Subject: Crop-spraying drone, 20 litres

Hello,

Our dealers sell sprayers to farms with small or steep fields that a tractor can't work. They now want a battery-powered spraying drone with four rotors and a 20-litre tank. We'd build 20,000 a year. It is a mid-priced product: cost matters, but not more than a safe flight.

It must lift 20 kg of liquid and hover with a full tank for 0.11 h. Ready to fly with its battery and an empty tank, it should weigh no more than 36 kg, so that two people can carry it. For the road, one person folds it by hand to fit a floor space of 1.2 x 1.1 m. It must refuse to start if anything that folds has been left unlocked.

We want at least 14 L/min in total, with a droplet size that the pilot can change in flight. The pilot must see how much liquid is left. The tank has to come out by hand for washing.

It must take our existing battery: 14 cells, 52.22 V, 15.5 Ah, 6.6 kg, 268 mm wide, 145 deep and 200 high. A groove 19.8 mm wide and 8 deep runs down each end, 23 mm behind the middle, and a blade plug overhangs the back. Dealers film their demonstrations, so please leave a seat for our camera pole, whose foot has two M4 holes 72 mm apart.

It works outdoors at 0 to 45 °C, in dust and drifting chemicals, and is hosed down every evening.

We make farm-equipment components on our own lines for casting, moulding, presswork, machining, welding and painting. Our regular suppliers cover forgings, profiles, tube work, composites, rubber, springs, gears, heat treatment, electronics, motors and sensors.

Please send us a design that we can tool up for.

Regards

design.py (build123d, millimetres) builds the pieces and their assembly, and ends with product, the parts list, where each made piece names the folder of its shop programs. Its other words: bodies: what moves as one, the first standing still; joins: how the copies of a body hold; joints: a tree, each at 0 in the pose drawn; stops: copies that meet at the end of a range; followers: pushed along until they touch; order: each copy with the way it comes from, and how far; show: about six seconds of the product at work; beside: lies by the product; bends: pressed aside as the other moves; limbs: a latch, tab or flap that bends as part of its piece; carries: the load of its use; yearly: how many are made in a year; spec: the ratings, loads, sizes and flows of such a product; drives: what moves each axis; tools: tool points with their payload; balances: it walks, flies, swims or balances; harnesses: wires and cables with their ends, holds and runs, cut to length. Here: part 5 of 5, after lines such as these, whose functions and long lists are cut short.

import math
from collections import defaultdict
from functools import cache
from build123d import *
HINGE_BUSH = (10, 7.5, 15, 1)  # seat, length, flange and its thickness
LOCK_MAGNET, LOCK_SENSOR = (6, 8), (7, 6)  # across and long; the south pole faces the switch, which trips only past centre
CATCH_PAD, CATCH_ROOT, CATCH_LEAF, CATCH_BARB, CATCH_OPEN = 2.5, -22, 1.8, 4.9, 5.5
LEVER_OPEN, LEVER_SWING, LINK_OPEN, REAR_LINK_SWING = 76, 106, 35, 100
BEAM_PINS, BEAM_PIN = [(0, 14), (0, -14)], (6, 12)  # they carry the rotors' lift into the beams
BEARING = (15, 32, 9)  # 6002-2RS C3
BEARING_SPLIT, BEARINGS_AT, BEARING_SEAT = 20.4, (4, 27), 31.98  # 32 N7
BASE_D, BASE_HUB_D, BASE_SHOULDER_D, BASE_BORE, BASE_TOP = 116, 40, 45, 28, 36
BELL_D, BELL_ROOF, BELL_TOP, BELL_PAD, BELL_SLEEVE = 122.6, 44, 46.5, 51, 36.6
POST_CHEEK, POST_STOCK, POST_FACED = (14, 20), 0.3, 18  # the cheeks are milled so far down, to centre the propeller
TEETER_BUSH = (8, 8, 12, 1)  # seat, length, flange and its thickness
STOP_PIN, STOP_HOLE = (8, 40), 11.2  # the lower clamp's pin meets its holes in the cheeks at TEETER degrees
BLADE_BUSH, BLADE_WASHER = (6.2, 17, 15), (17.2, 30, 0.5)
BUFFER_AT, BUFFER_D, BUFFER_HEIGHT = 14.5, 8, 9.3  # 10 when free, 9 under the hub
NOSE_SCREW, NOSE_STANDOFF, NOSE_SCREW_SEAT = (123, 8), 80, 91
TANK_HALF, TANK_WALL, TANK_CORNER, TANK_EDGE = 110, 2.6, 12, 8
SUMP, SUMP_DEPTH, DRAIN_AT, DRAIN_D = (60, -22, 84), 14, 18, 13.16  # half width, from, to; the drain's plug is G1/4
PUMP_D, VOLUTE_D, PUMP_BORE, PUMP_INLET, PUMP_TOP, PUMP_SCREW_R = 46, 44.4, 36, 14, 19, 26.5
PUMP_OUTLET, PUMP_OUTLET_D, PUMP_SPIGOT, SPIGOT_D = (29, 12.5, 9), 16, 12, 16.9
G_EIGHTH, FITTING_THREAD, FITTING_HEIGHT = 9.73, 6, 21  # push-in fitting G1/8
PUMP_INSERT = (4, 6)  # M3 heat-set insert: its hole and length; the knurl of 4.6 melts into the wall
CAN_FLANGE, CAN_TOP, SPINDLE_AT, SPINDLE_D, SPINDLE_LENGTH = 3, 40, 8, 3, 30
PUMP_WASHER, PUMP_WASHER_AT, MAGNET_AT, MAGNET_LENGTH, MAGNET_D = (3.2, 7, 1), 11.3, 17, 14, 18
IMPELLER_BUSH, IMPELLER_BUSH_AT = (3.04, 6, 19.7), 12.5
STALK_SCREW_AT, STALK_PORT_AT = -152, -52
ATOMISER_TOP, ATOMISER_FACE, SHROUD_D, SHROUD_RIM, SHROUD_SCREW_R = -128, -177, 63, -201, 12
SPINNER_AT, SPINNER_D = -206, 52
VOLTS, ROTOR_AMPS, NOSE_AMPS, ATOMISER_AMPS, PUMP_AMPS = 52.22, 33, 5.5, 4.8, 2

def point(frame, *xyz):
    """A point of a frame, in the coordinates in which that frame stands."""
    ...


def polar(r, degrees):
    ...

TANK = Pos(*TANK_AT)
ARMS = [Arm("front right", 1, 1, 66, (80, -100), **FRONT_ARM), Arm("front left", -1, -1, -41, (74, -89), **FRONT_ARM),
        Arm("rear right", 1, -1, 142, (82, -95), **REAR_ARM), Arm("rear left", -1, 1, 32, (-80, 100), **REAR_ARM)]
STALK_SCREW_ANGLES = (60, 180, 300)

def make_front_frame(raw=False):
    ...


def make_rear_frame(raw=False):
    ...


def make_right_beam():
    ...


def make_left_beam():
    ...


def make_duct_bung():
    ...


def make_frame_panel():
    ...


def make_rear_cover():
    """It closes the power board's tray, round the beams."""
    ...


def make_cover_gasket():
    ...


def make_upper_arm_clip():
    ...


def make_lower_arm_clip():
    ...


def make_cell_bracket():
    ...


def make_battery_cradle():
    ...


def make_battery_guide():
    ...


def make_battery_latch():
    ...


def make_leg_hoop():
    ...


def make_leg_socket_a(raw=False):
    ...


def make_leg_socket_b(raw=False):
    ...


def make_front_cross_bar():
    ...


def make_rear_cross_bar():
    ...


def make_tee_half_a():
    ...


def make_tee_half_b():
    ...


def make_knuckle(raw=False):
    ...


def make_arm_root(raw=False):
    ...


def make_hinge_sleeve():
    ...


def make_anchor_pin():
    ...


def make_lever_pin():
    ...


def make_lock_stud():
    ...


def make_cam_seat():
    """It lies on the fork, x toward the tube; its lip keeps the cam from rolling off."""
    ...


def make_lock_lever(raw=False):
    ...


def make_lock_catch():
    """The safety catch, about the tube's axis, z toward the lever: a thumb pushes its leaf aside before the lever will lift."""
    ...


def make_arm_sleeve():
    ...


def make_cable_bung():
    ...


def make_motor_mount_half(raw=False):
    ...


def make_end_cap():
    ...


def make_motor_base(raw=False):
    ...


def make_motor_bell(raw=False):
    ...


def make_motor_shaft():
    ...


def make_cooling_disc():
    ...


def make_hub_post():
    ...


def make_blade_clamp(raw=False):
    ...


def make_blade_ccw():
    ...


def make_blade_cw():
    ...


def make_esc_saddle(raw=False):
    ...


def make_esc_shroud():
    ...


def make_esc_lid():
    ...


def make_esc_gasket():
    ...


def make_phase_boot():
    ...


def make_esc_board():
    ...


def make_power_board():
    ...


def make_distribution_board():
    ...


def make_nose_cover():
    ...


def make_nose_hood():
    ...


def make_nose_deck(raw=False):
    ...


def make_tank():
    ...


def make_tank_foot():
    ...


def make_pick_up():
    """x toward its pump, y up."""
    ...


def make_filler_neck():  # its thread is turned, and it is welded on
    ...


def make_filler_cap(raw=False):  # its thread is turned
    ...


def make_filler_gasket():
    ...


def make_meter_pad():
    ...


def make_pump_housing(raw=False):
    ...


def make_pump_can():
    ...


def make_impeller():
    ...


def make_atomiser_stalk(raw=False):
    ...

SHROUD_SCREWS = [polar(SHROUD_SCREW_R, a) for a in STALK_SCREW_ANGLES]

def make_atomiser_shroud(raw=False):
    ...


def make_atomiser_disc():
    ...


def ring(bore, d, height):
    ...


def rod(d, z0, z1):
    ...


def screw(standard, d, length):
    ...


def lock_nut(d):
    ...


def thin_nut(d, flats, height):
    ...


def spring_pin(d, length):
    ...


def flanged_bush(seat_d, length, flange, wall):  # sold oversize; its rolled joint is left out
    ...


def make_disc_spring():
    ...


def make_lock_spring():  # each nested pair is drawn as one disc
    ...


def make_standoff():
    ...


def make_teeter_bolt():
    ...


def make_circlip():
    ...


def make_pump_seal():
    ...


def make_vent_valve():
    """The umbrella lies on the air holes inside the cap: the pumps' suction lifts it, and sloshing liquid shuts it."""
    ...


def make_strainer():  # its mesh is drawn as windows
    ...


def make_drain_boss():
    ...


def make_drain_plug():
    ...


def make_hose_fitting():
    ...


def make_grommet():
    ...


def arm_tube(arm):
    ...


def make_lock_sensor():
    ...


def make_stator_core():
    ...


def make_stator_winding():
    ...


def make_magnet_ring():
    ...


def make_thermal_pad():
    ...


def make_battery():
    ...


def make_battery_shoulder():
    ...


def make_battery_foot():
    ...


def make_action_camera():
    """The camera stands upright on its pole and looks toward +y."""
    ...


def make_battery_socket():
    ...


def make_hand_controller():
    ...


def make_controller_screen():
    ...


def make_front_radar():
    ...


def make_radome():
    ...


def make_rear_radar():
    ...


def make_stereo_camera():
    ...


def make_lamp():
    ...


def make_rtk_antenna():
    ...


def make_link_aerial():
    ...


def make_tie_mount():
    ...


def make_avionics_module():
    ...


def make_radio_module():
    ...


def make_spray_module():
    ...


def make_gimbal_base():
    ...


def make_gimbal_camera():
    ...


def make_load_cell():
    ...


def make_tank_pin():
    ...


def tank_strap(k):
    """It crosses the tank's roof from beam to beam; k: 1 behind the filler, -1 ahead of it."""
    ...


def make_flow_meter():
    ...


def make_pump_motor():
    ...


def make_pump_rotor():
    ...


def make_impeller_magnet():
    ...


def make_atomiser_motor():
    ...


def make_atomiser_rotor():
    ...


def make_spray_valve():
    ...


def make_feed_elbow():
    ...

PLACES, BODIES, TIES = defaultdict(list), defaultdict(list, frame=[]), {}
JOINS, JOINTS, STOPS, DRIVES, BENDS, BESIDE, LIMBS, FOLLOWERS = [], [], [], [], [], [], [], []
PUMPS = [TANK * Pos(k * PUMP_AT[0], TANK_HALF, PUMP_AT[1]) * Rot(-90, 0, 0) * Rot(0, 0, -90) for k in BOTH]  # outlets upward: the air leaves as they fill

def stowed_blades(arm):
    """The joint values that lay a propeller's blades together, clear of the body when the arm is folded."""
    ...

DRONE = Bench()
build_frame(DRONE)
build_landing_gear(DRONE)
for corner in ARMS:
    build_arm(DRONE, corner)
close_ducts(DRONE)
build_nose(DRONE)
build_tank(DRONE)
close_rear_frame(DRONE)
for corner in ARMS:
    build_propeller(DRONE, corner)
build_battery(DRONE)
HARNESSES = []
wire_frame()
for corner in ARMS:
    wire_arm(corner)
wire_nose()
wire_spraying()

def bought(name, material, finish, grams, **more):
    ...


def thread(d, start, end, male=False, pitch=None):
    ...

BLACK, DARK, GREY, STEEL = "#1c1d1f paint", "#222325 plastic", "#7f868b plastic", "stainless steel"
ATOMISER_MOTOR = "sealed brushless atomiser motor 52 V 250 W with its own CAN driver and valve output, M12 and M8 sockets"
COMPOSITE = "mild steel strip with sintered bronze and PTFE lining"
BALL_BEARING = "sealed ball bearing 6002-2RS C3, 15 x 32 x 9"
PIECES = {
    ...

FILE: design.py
    "Atomiser motor": bought(ATOMISER_MOTOR, "aluminium", "#f07a3c paint", 110, threads=[
        *[thread(3, (*polar(16.8, a), STALK_SCREW_AT), (*polar(9.5, a), STALK_SCREW_AT)) for a in STALK_SCREW_ANGLES], *[thread(3, (*at, ATOMISER_FACE), (*at, ATOMISER_FACE + 8)) for at in SHROUD_SCREWS]]),
    "Atomiser rotor": bought(ATOMISER_MOTOR, "stainless steel", STEEL, 13, threads=[thread(3, (0, 0, SPINNER_AT + 2), (0, 0, SPINNER_AT + 10))]),
    "Spray valve": bought("solenoid anti-drip valve 12 V 4 W, 8 mm push-in ports", "PP", DARK, 45),
    "Feed elbow": bought("45 degree plug-in elbow, 8 mm stem to 8 mm push-in port", "PA6", DARK, 3),
    "Vent valve": bought("umbrella vent valve 22 mm, for a 6 mm hole", "silicone", "#d8432a rubber", 1),
    **{f"{place} tank strap": bought(f"webbing strap 20 x 1.5, sewn to length, with side-release buckle and steel end tabs, 500 N, {place.lower()}", "polyester", DARK, 35) for place in ("Front", "Rear")},
    "Hose fitting": bought("push-in fitting G1/8 with O-ring, 8 mm tube, straight, 10 bar", "PP", DARK, 4, threads=[thread(G_EIGHTH, (0, 0, 0), (0, 0, -FITTING_THREAD), True)]),
    "Strainer": bought("suction strainer 26 x 14, 50 mesh, push-on for 16 mm pipe", "PP", DARK, 3),
    "Drain boss": bought("spin-weld boss G1/4", "HDPE", "white plastic", 3, threads=[thread(DRAIN_D, (0, 0, 7), (0, 0, -TANK_WALL))]),
    "Drain plug": bought("wing drain plug G1/4 with FKM seal", "PP", DARK, 3, threads=[thread(DRAIN_D, (0, 0, 0), (0, 0, -8), True)]),
    "Impeller bush": bought("carbon pump bearing bush 3 x 6 x 19.7", "carbon graphite", "dark grey plastic", 0.8),
    "Pump insert": {"bought": f"INSERT M3x{PUMP_INSERT[1]}"},
    "Tank pin, thread lock": bought("locating pin, tapered head 11 x 22, M4 x 8", "stainless steel 304", STEEL, 13, threads=[thread(4, (0, 0, 0), (0, 0, -8), True)]),
    "Teeter buffer": bought("rubber buffer 8 across, free height 10, fitted 9", "rubber EPDM", "black rubber", 1),
    "Grommet": bought("rubber grommet for a 20 mm hole, 20 x 15, 2.5 mm panel, push-in", "rubber EPDM", "black rubber", 2, flexible=True),
    "Tie mount": bought("self-adhesive cable tie mount 12.5 x 12.5", "ABS", "black plastic", 0.3),
    "Weld-on tie mount": bought("weld-on cable tie mount 12.5 x 12.5", "HDPE", "white plastic", 0.3),
    "Hinge bush": bought("flanged composite bush 8 x 10 x 7.5, flange 15", COMPOSITE, "tin-plated steel", 2.3),
    "Teeter bush": bought("flanged composite bush 6 x 8 x 8, flange 12", COMPOSITE, "tin-plated steel", 1.7),
    "Teeter stop pin": bought("slotted spring pin ISO 8752 8 x 40", "stainless spring steel", STEEL, 9.5),
    "Blade washer": bought("acetal washer 17.2 x 30 x 0.5", "acetal", "white plastic", 0.3),
    "Blade bush": bought("hard-anodised spacer sleeve 6.2 x 17 x 15", "aluminium 7075-T6", "aluminium", 8.3),
    "Teeter bolt": bought("shoulder screw ISO 7379 6 x 40, M5", "stainless steel 304", STEEL, 13, threads=[thread(5, (0, 0, -2 * POST_CHEEK[1]), (0, 0, -2 * POST_CHEEK[1] - 9.5), True)]),
    "Circlip": bought("shaft circlip DIN 471 15 x 1, groove 14.3 x 1.1", "stainless spring steel", STEEL, 0.7, flexible=True),
    "Wave washer": bought("wave washer 15.2 x 20, free height 1.5, fitted 0.6", "stainless spring steel", STEEL, 0.3),  # drawn flat
    "Disc spring": bought("nested pair of preload disc springs 29.7 x 17.3 x 0.4, free height 1.5, fitted 1.0", "stainless spring steel", STEEL, 2.9),
    "Spring pin": bought("slotted spring pin ISO 8752 6 x 12", "stainless spring steel", STEEL, 1.6),
    "Standoff": bought("hexagon standoff M4 x 80, male and female", "aluminium", "aluminium", 9, threads=[thread(4, (0, 0, 0), (0, 0, -8), True), thread(4, (0, 0, NOSE_STANDOFF), (0, 0, NOSE_STANDOFF - 12))]),
    "Bearing outer ring": bought(BALL_BEARING, "bearing steel 100Cr6", "steel", 20),
    "Bearing inner ring": bought(BALL_BEARING, "bearing steel 100Cr6", "steel", 10),
    "Pump spindle": bought(f"ground ceramic pump shaft {SPINDLE_D} x {SPINDLE_LENGTH}", "alumina", "white plastic", 0.8),
    "Pump seal": {"bought": f"ORING {PUMP_BORE}x2", "material": "rubber FKM"},
    "Lock magnet": {"bought": "MAGNET {}x{}".format(*LOCK_MAGNET)},
}
# Screws in tapped metal come coated with adhesive (DIN 267-27); that would crack ASA, so those through hood and cover have a nylon patch (DIN 267-28).
STANDARDS = {"Cap screw": "ISO4762", "Button screw": "ISO7380", "Tapping screw": "TAPPING", "Lock nut": "ISO10511", "Thin nut": "ISO4035", "Washer": "ISO7089"}
for piece in PLACES.keys() - PIECES.keys():
    kind, size = piece.split(",")[0].rsplit(" ", 1)
    PIECES[piece] = {"bought": f"{STANDARDS[kind]} {size}", "material": "stainless steel 304", "finish": STEEL}


def show():
    opened = {f"{arm.name} blade {n + 1}": -fold for arm in ARMS for n, fold in enumerate(arm.folds)}
    rotors = lambda turns: {f"{arm.name} rotor": arm.hand * 360 * turns for arm in ARMS}
    locks = lambda part, value: {f"{arm.name} lock {part}": value for arm in ARMS}
    spraying = {drive["joint"]: 7200 for drive in DRIVES if "pump" in drive["joint"] or "atomiser" in drive["joint"]}
    stowed = {name: value + rotors(6).get(name, 0) for arm in ARMS for name, value in stowed_blades(arm).items()}
    return [{"move": opened, "seconds": 1},
            {"move": {**rotors(6), **spraying, "camera tilt": 60}, "light": True, "seconds": 3.5, "steady": True},
            {"move": locks("catch", CATCH_OPEN), "seconds": 0.2},
            {"move": {**stowed, "camera tilt": 0, **locks("lever", LEVER_OPEN)}, "seconds": 0.8},
            {"move": {**locks("link", LINK_OPEN), **locks("catch", 0)}, "seconds": 0.2},
            {"move": {f"{arm.name} fold": arm.fold for arm in ARMS if arm.front}, "seconds": 0.8},
            {"move": {f"{arm.name} fold": arm.fold for arm in ARMS if not arm.front}, "seconds": 0.8}]


def copies(piece, shape):
    return [place * shape for place in PLACES[piece]]


if __name__ == "__main__":
    assembly = Compound(children=[
        *copies("Front frame", make_front_frame()),  # Front frame
        *copies("Right beam", make_right_beam()),  # Right beam
        *copies("Duct bung", make_duct_bung()),  # Duct bung
        *copies("Left beam", make_left_beam()),  # Left beam
        *copies("Rear frame", make_rear_frame()),  # Rear frame
        *copies("Knuckle", make_knuckle()),  # Knuckle
        *copies("Power board", make_power_board()),  # Power board
        *copies("Distribution board", make_distribution_board()),  # Distribution board
        *copies("Battery latch", make_battery_latch()),  # Battery latch
        *copies("Upper arm clip", make_upper_arm_clip()),  # Upper arm clip
        *copies("Lower arm clip", make_lower_arm_clip()),  # Lower arm clip
        *copies("Cell bracket", make_cell_bracket()),  # Cell bracket
        *copies("Leg hoop", make_leg_hoop()),  # Leg hoop
        *copies("Leg socket A", make_leg_socket_a()),  # Leg socket A
        *copies("Leg socket B", make_leg_socket_b()),  # Leg socket B
        *copies("Front cross bar", make_front_cross_bar()),  # Front cross bar
        *copies("Tee half A", make_tee_half_a()),  # Tee half A
        *copies("Tee half B", make_tee_half_b()),  # Tee half B
        *copies("Rear cross bar", make_rear_cross_bar()),  # Rear cross bar
        *copies("Cable bung", make_cable_bung()),  # Cable bung
        *copies("Arm sleeve", make_arm_sleeve()),  # Arm sleeve
        *copies("Arm root", make_arm_root()),  # Arm root
        *copies("ESC saddle", make_esc_saddle()),  # ESC saddle
        *copies("ESC shroud", make_esc_shroud()),  # ESC shroud
        *copies("Motor mount half", make_motor_mount_half()),  # Motor mount half
        *copies("Motor bell", make_motor_bell()),  # Motor bell
        *copies("Motor shaft", make_motor_shaft()),  # Motor shaft
        *copies("Cooling disc", make_cooling_disc()),  # Cooling disc
        *copies("Motor base", make_motor_base()),  # Motor base
        *copies("End cap", make_end_cap()),  # End cap
        *copies("ESC board", make_esc_board()),  # ESC board
        *copies("ESC gasket", make_esc_gasket()),  # ESC gasket
        *copies("ESC lid", make_esc_lid()),  # ESC lid
        *copies("Phase boot", make_phase_boot()),  # Phase boot
        *copies("Hinge sleeve", make_hinge_sleeve()),  # Hinge sleeve
        *copies("Anchor pin", make_anchor_pin()),  # Anchor pin
        *copies("Lock lever", make_lock_lever()),  # Lock lever
        *copies("Lever pin", make_lever_pin()),  # Lever pin
        *copies("Lock stud, thread lock", make_lock_stud()),  # Lock stud, thread lock
        *copies("Cam seat", make_cam_seat()),  # Cam seat
        *copies("Lock catch", make_lock_catch()),  # Lock catch
        *copies("Atomiser stalk", make_atomiser_stalk()),  # Atomiser stalk
        *copies("Atomiser shroud", make_atomiser_shroud()),  # Atomiser shroud
        *copies("Atomiser disc", make_atomiser_disc()),  # Atomiser disc
        *copies("Nose deck", make_nose_deck()),  # Nose deck
        *copies("Nose hood", make_nose_hood()),  # Nose hood
        *copies("Nose cover", make_nose_cover()),  # Nose cover
        *copies("Frame panel", make_frame_panel()),  # Frame panel
        *copies("Rear cover", make_rear_cover()),  # Rear cover
        *copies("Cover gasket", make_cover_gasket()),  # Cover gasket
        *copies("Tank", make_tank()),  # Tank
        *copies("Filler neck", make_filler_neck()),  # Filler neck
        *copies("Tank foot", make_tank_foot()),  # Tank foot
        *copies("Meter pad", make_meter_pad()),  # Meter pad
        *copies("Pump housing", make_pump_housing()),  # Pump housing
        *copies("Pick-up", make_pick_up()),  # Pick-up
        *copies("Pump can", make_pump_can()),  # Pump can
        *copies("Impeller", make_impeller()),  # Impeller
        *copies("Filler cap", make_filler_cap()),  # Filler cap
        *copies("Filler gasket", make_filler_gasket()),  # Filler gasket
        *copies("Hub post", make_hub_post()),  # Hub post
        *copies("Blade clamp", make_blade_clamp()),  # Blade clamp
        *copies("Blade CCW", make_blade_ccw()),  # Blade CCW
        *copies("Blade CW", make_blade_cw()),  # Blade CW
        *copies("Battery cradle", make_battery_cradle()),  # Battery cradle
        *copies("Battery guide", make_battery_guide()),  # Battery guide
        *copies("Spring pin", spring_pin(*BEAM_PIN)),  # Spring pin
        *copies("Teeter stop pin", spring_pin(*STOP_PIN)),  # Teeter stop pin
        *copies("Hinge bush", flanged_bush(*HINGE_BUSH)),  # Hinge bush
        *copies("Teeter bush", flanged_bush(*TEETER_BUSH)),  # Teeter bush
        *copies("Grommet", make_grommet()),  # Grommet
        *copies("Tie mount", make_tie_mount()),  # Tie mount
        *copies("Battery socket", make_battery_socket()),  # Battery socket
        *copies("Rear radar", make_rear_radar()),  # Rear radar
        *copies("Load cell", make_load_cell()),  # Load cell
        *copies("Tank pin, thread lock", make_tank_pin()),  # Tank pin, thread lock
        *copies("Arm tube, front right", arm_tube(ARMS[0])),  # Arm tube, front right
        *copies("Arm tube, front left", arm_tube(ARMS[1])),  # Arm tube, front left
        *copies("Arm tube, rear right", arm_tube(ARMS[2])),  # Arm tube, rear right
        *copies("Arm tube, rear left", arm_tube(ARMS[3])),  # Arm tube, rear left
        *copies("Magnet ring", make_magnet_ring()),  # Magnet ring
        *copies("Wave washer", ring(15.2, 20, BELL_SLEEVE - BASE_TOP)),  # Wave washer
        *copies("Bearing outer ring", ring(BEARING_SPLIT, *BEARING[1:])),  # Bearing outer ring
        *copies("Bearing inner ring", ring(BEARING[0], BEARING_SPLIT, BEARING[2])),  # Bearing inner ring
        *copies("Stator core", make_stator_core()),  # Stator core
        *copies("Stator winding", make_stator_winding()),  # Stator winding
        *copies("Circlip", make_circlip()),  # Circlip
        *copies("Thermal pad", make_thermal_pad()),  # Thermal pad
        *copies("Lock sensor", make_lock_sensor()),  # Lock sensor
        *copies("Lock magnet", rod(LOCK_MAGNET[0], 0, LOCK_MAGNET[1])),  # Lock magnet
        *copies("Lock spring", make_lock_spring()),  # Lock spring
        *copies("Spray valve", make_spray_valve()),  # Spray valve
        *copies("Atomiser motor", make_atomiser_motor()),  # Atomiser motor
        *copies("Atomiser rotor", make_atomiser_rotor()),  # Atomiser rotor
        *copies("Feed elbow", make_feed_elbow()),  # Feed elbow
        *copies("Gimbal base", make_gimbal_base()),  # Gimbal base
        *copies("Gimbal camera", make_gimbal_camera()),  # Gimbal camera
        *copies("Link aerial", make_link_aerial()),  # Link aerial
        *copies("Avionics module", make_avionics_module()),  # Avionics module
        *copies("Radio module", make_radio_module()),  # Radio module
        *copies("Spray module", make_spray_module()),  # Spray module
        *copies("Standoff", make_standoff()),  # Standoff
        *copies("Front radar", make_front_radar()),  # Front radar
        *copies("Radome", make_radome()),  # Radome
        *copies("RTK antenna", make_rtk_antenna()),  # RTK antenna
        *copies("Lamp", make_lamp()),  # Lamp
        *copies("Stereo camera", make_stereo_camera()),  # Stereo camera
        *copies("Pump spindle", rod(SPINDLE_D, 0, SPINDLE_LENGTH)),  # Pump spindle
        *copies("Impeller bush", ring(*IMPELLER_BUSH)),  # Impeller bush
        *copies("Pump insert", ring(3, PUMP_INSERT[0], -PUMP_INSERT[1])),  # Pump insert
        *copies("Hose fitting", make_hose_fitting()),  # Hose fitting
        *copies("Strainer", make_strainer()),  # Strainer
        *copies("Drain boss", make_drain_boss()),  # Drain boss
        *copies("Drain plug", make_drain_plug()),  # Drain plug
        *copies("Pump seal", make_pump_seal()),  # Pump seal
        *copies("Impeller magnet", make_impeller_magnet()),  # Impeller magnet
        *copies("Pump washer", ring(*PUMP_WASHER)),  # Pump washer
        *copies("Pump motor", make_pump_motor()),  # Pump motor
        *copies("Pump rotor", make_pump_rotor()),  # Pump rotor
        *copies("Weld-on tie mount", make_tie_mount()),  # Weld-on tie mount
        *copies("Flow meter", make_flow_meter()),  # Flow meter
        *copies("Vent valve", make_vent_valve()),  # Vent valve
        *copies("Front tank strap", tank_strap(-1)),  # Front tank strap
        *copies("Rear tank strap", tank_strap(1)),  # Rear tank strap
        *copies("Teeter buffer", rod(BUFFER_D, 0, BUFFER_HEIGHT)),  # Teeter buffer
        *copies("Blade bush", ring(*BLADE_BUSH)),  # Blade bush
        *copies("Blade washer", ring(*BLADE_WASHER)),  # Blade washer
        *copies("Disc spring", make_disc_spring()),  # Disc spring
        *copies("Teeter bolt", make_teeter_bolt()),  # Teeter bolt
        *copies("Battery", make_battery()),  # Battery
        *copies("Battery shoulder", make_battery_shoulder()),  # Battery shoulder
        *copies("Battery foot", make_battery_foot()),  # Battery foot
        *copies("Action camera", make_action_camera()),  # Action camera
        *copies("Hand controller", make_hand_controller()),  # Hand controller
        *copies("Controller screen", make_controller_screen()),  # Controller screen
        *copies("Button screw M3x8, thread lock", screw("ISO7380", 3, 8)),  # Button screw M3x8, thread lock
        *copies("Button screw M4x12", screw("ISO7380", 4, 12)),  # Button screw M4x12
        *copies("Button screw M4x20, nylon patch", screw("ISO7380", 4, 20)),  # Button screw M4x20, nylon patch
        *copies("Button screw M4x8, thread lock", screw("ISO7380", 4, 8)),  # Button screw M4x8, thread lock
        *copies("Button screw M5x10, thread lock", screw("ISO7380", 5, 10)),  # Button screw M5x10, thread lock
        *copies("Button screw M6x35", screw("ISO7380", 6, 35)),  # Button screw M6x35
        *copies("Cap screw M3x12", screw("ISO4762", 3, 12)),  # Cap screw M3x12
        *copies("Cap screw M3x12, nylon patch", screw("ISO4762", 3, 12)),  # Cap screw M3x12, nylon patch
        *copies("Cap screw M3x30", screw("ISO4762", 3, 30)),  # Cap screw M3x30
        *copies("Cap screw M3x8, nylon patch", screw("ISO4762", 3, 8)),  # Cap screw M3x8, nylon patch
        *copies("Cap screw M3x8, thread lock", screw("ISO4762", 3, 8)),  # Cap screw M3x8, thread lock
        *copies("Cap screw M4x10, nylon patch", screw("ISO4762", 4, 10)),  # Cap screw M4x10, nylon patch
        *copies("Cap screw M4x10, thread lock", screw("ISO4762", 4, 10)),  # Cap screw M4x10, thread lock
        *copies("Cap screw M4x12, thread lock", screw("ISO4762", 4, 12)),  # Cap screw M4x12, thread lock
        *copies("Cap screw M4x40", screw("ISO4762", 4, 40)),  # Cap screw M4x40
        *copies("Cap screw M5x12, thread lock", screw("ISO4762", 5, 12)),  # Cap screw M5x12, thread lock
        *copies("Cap screw M5x65, thread lock", screw("ISO4762", 5, 65)),  # Cap screw M5x65, thread lock
        *copies("Lock nut M3", lock_nut(3)),  # Lock nut M3
        *copies("Lock nut M4", lock_nut(4)),  # Lock nut M4
        *copies("Lock nut M5", lock_nut(5)),  # Lock nut M5
        *copies("Lock nut M6", lock_nut(6)),  # Lock nut M6
        *copies("Tapping screw 2.9x6.5", screw("TAPPING", 2.9, 6.5)),  # Tapping screw 2.9x6.5
        *copies("Tapping screw 2.9x13", screw("TAPPING", 2.9, 13)),  # Tapping screw 2.9x13
        *copies("Tapping screw 2.9x16", screw("TAPPING", 2.9, 16)),  # Tapping screw 2.9x16
        *copies("Thin nut M6", thin_nut(6, 10, 3.2)),  # Thin nut M6
        *copies("Thin nut M8", thin_nut(8, 13, 4)),  # Thin nut M8
        *copies("Washer M5", ring(5.3, 10, 1)),  # Washer M5
    ])

product = {
    "name": "Agricultural spraying drone, four rotors, 20 L",
    "yearly": 20000,
    "pieces": PIECES,
    "bodies": dict(BODIES),
    "joins": JOINS,
    "joints": JOINTS,
    "stops": STOPS,
    "bends": BENDS,
    "limbs": LIMBS,
    "followers": FOLLOWERS,
    "drives": DRIVES,
    "tools": [{"on": "Tank-1", "at": point(TANK, 0, 0, 220), "payload_kg": 20}],
    "carries": [{"on": ["Tank-1"], "newtons": 200}],
    "balances": True,
    "beside": BESIDE,
    "harnesses": HARNESSES,
    "order": DRONE.steps,
    "show": show(),
    "spec": {
        "grams": 32000 + 260,  # the drone with its battery, and the action camera
        "size": [1540, 1475, None],
        "volts": VOLTS,
        "watts": round(4 * ROTOR_AMPS * VOLTS, -2),  # in hover with a full tank
        "run_hours": 0.11,
        "use": "outdoor",
        "celsius": [0, 45],
        "flows": [{"of": "water", "in": point(TANK, 0, 0, 100), "out": point(pump, PUMP_OUTLET[0] - 2, *PUMP_OUTLET[1:])} for pump in PUMPS],
    },
}
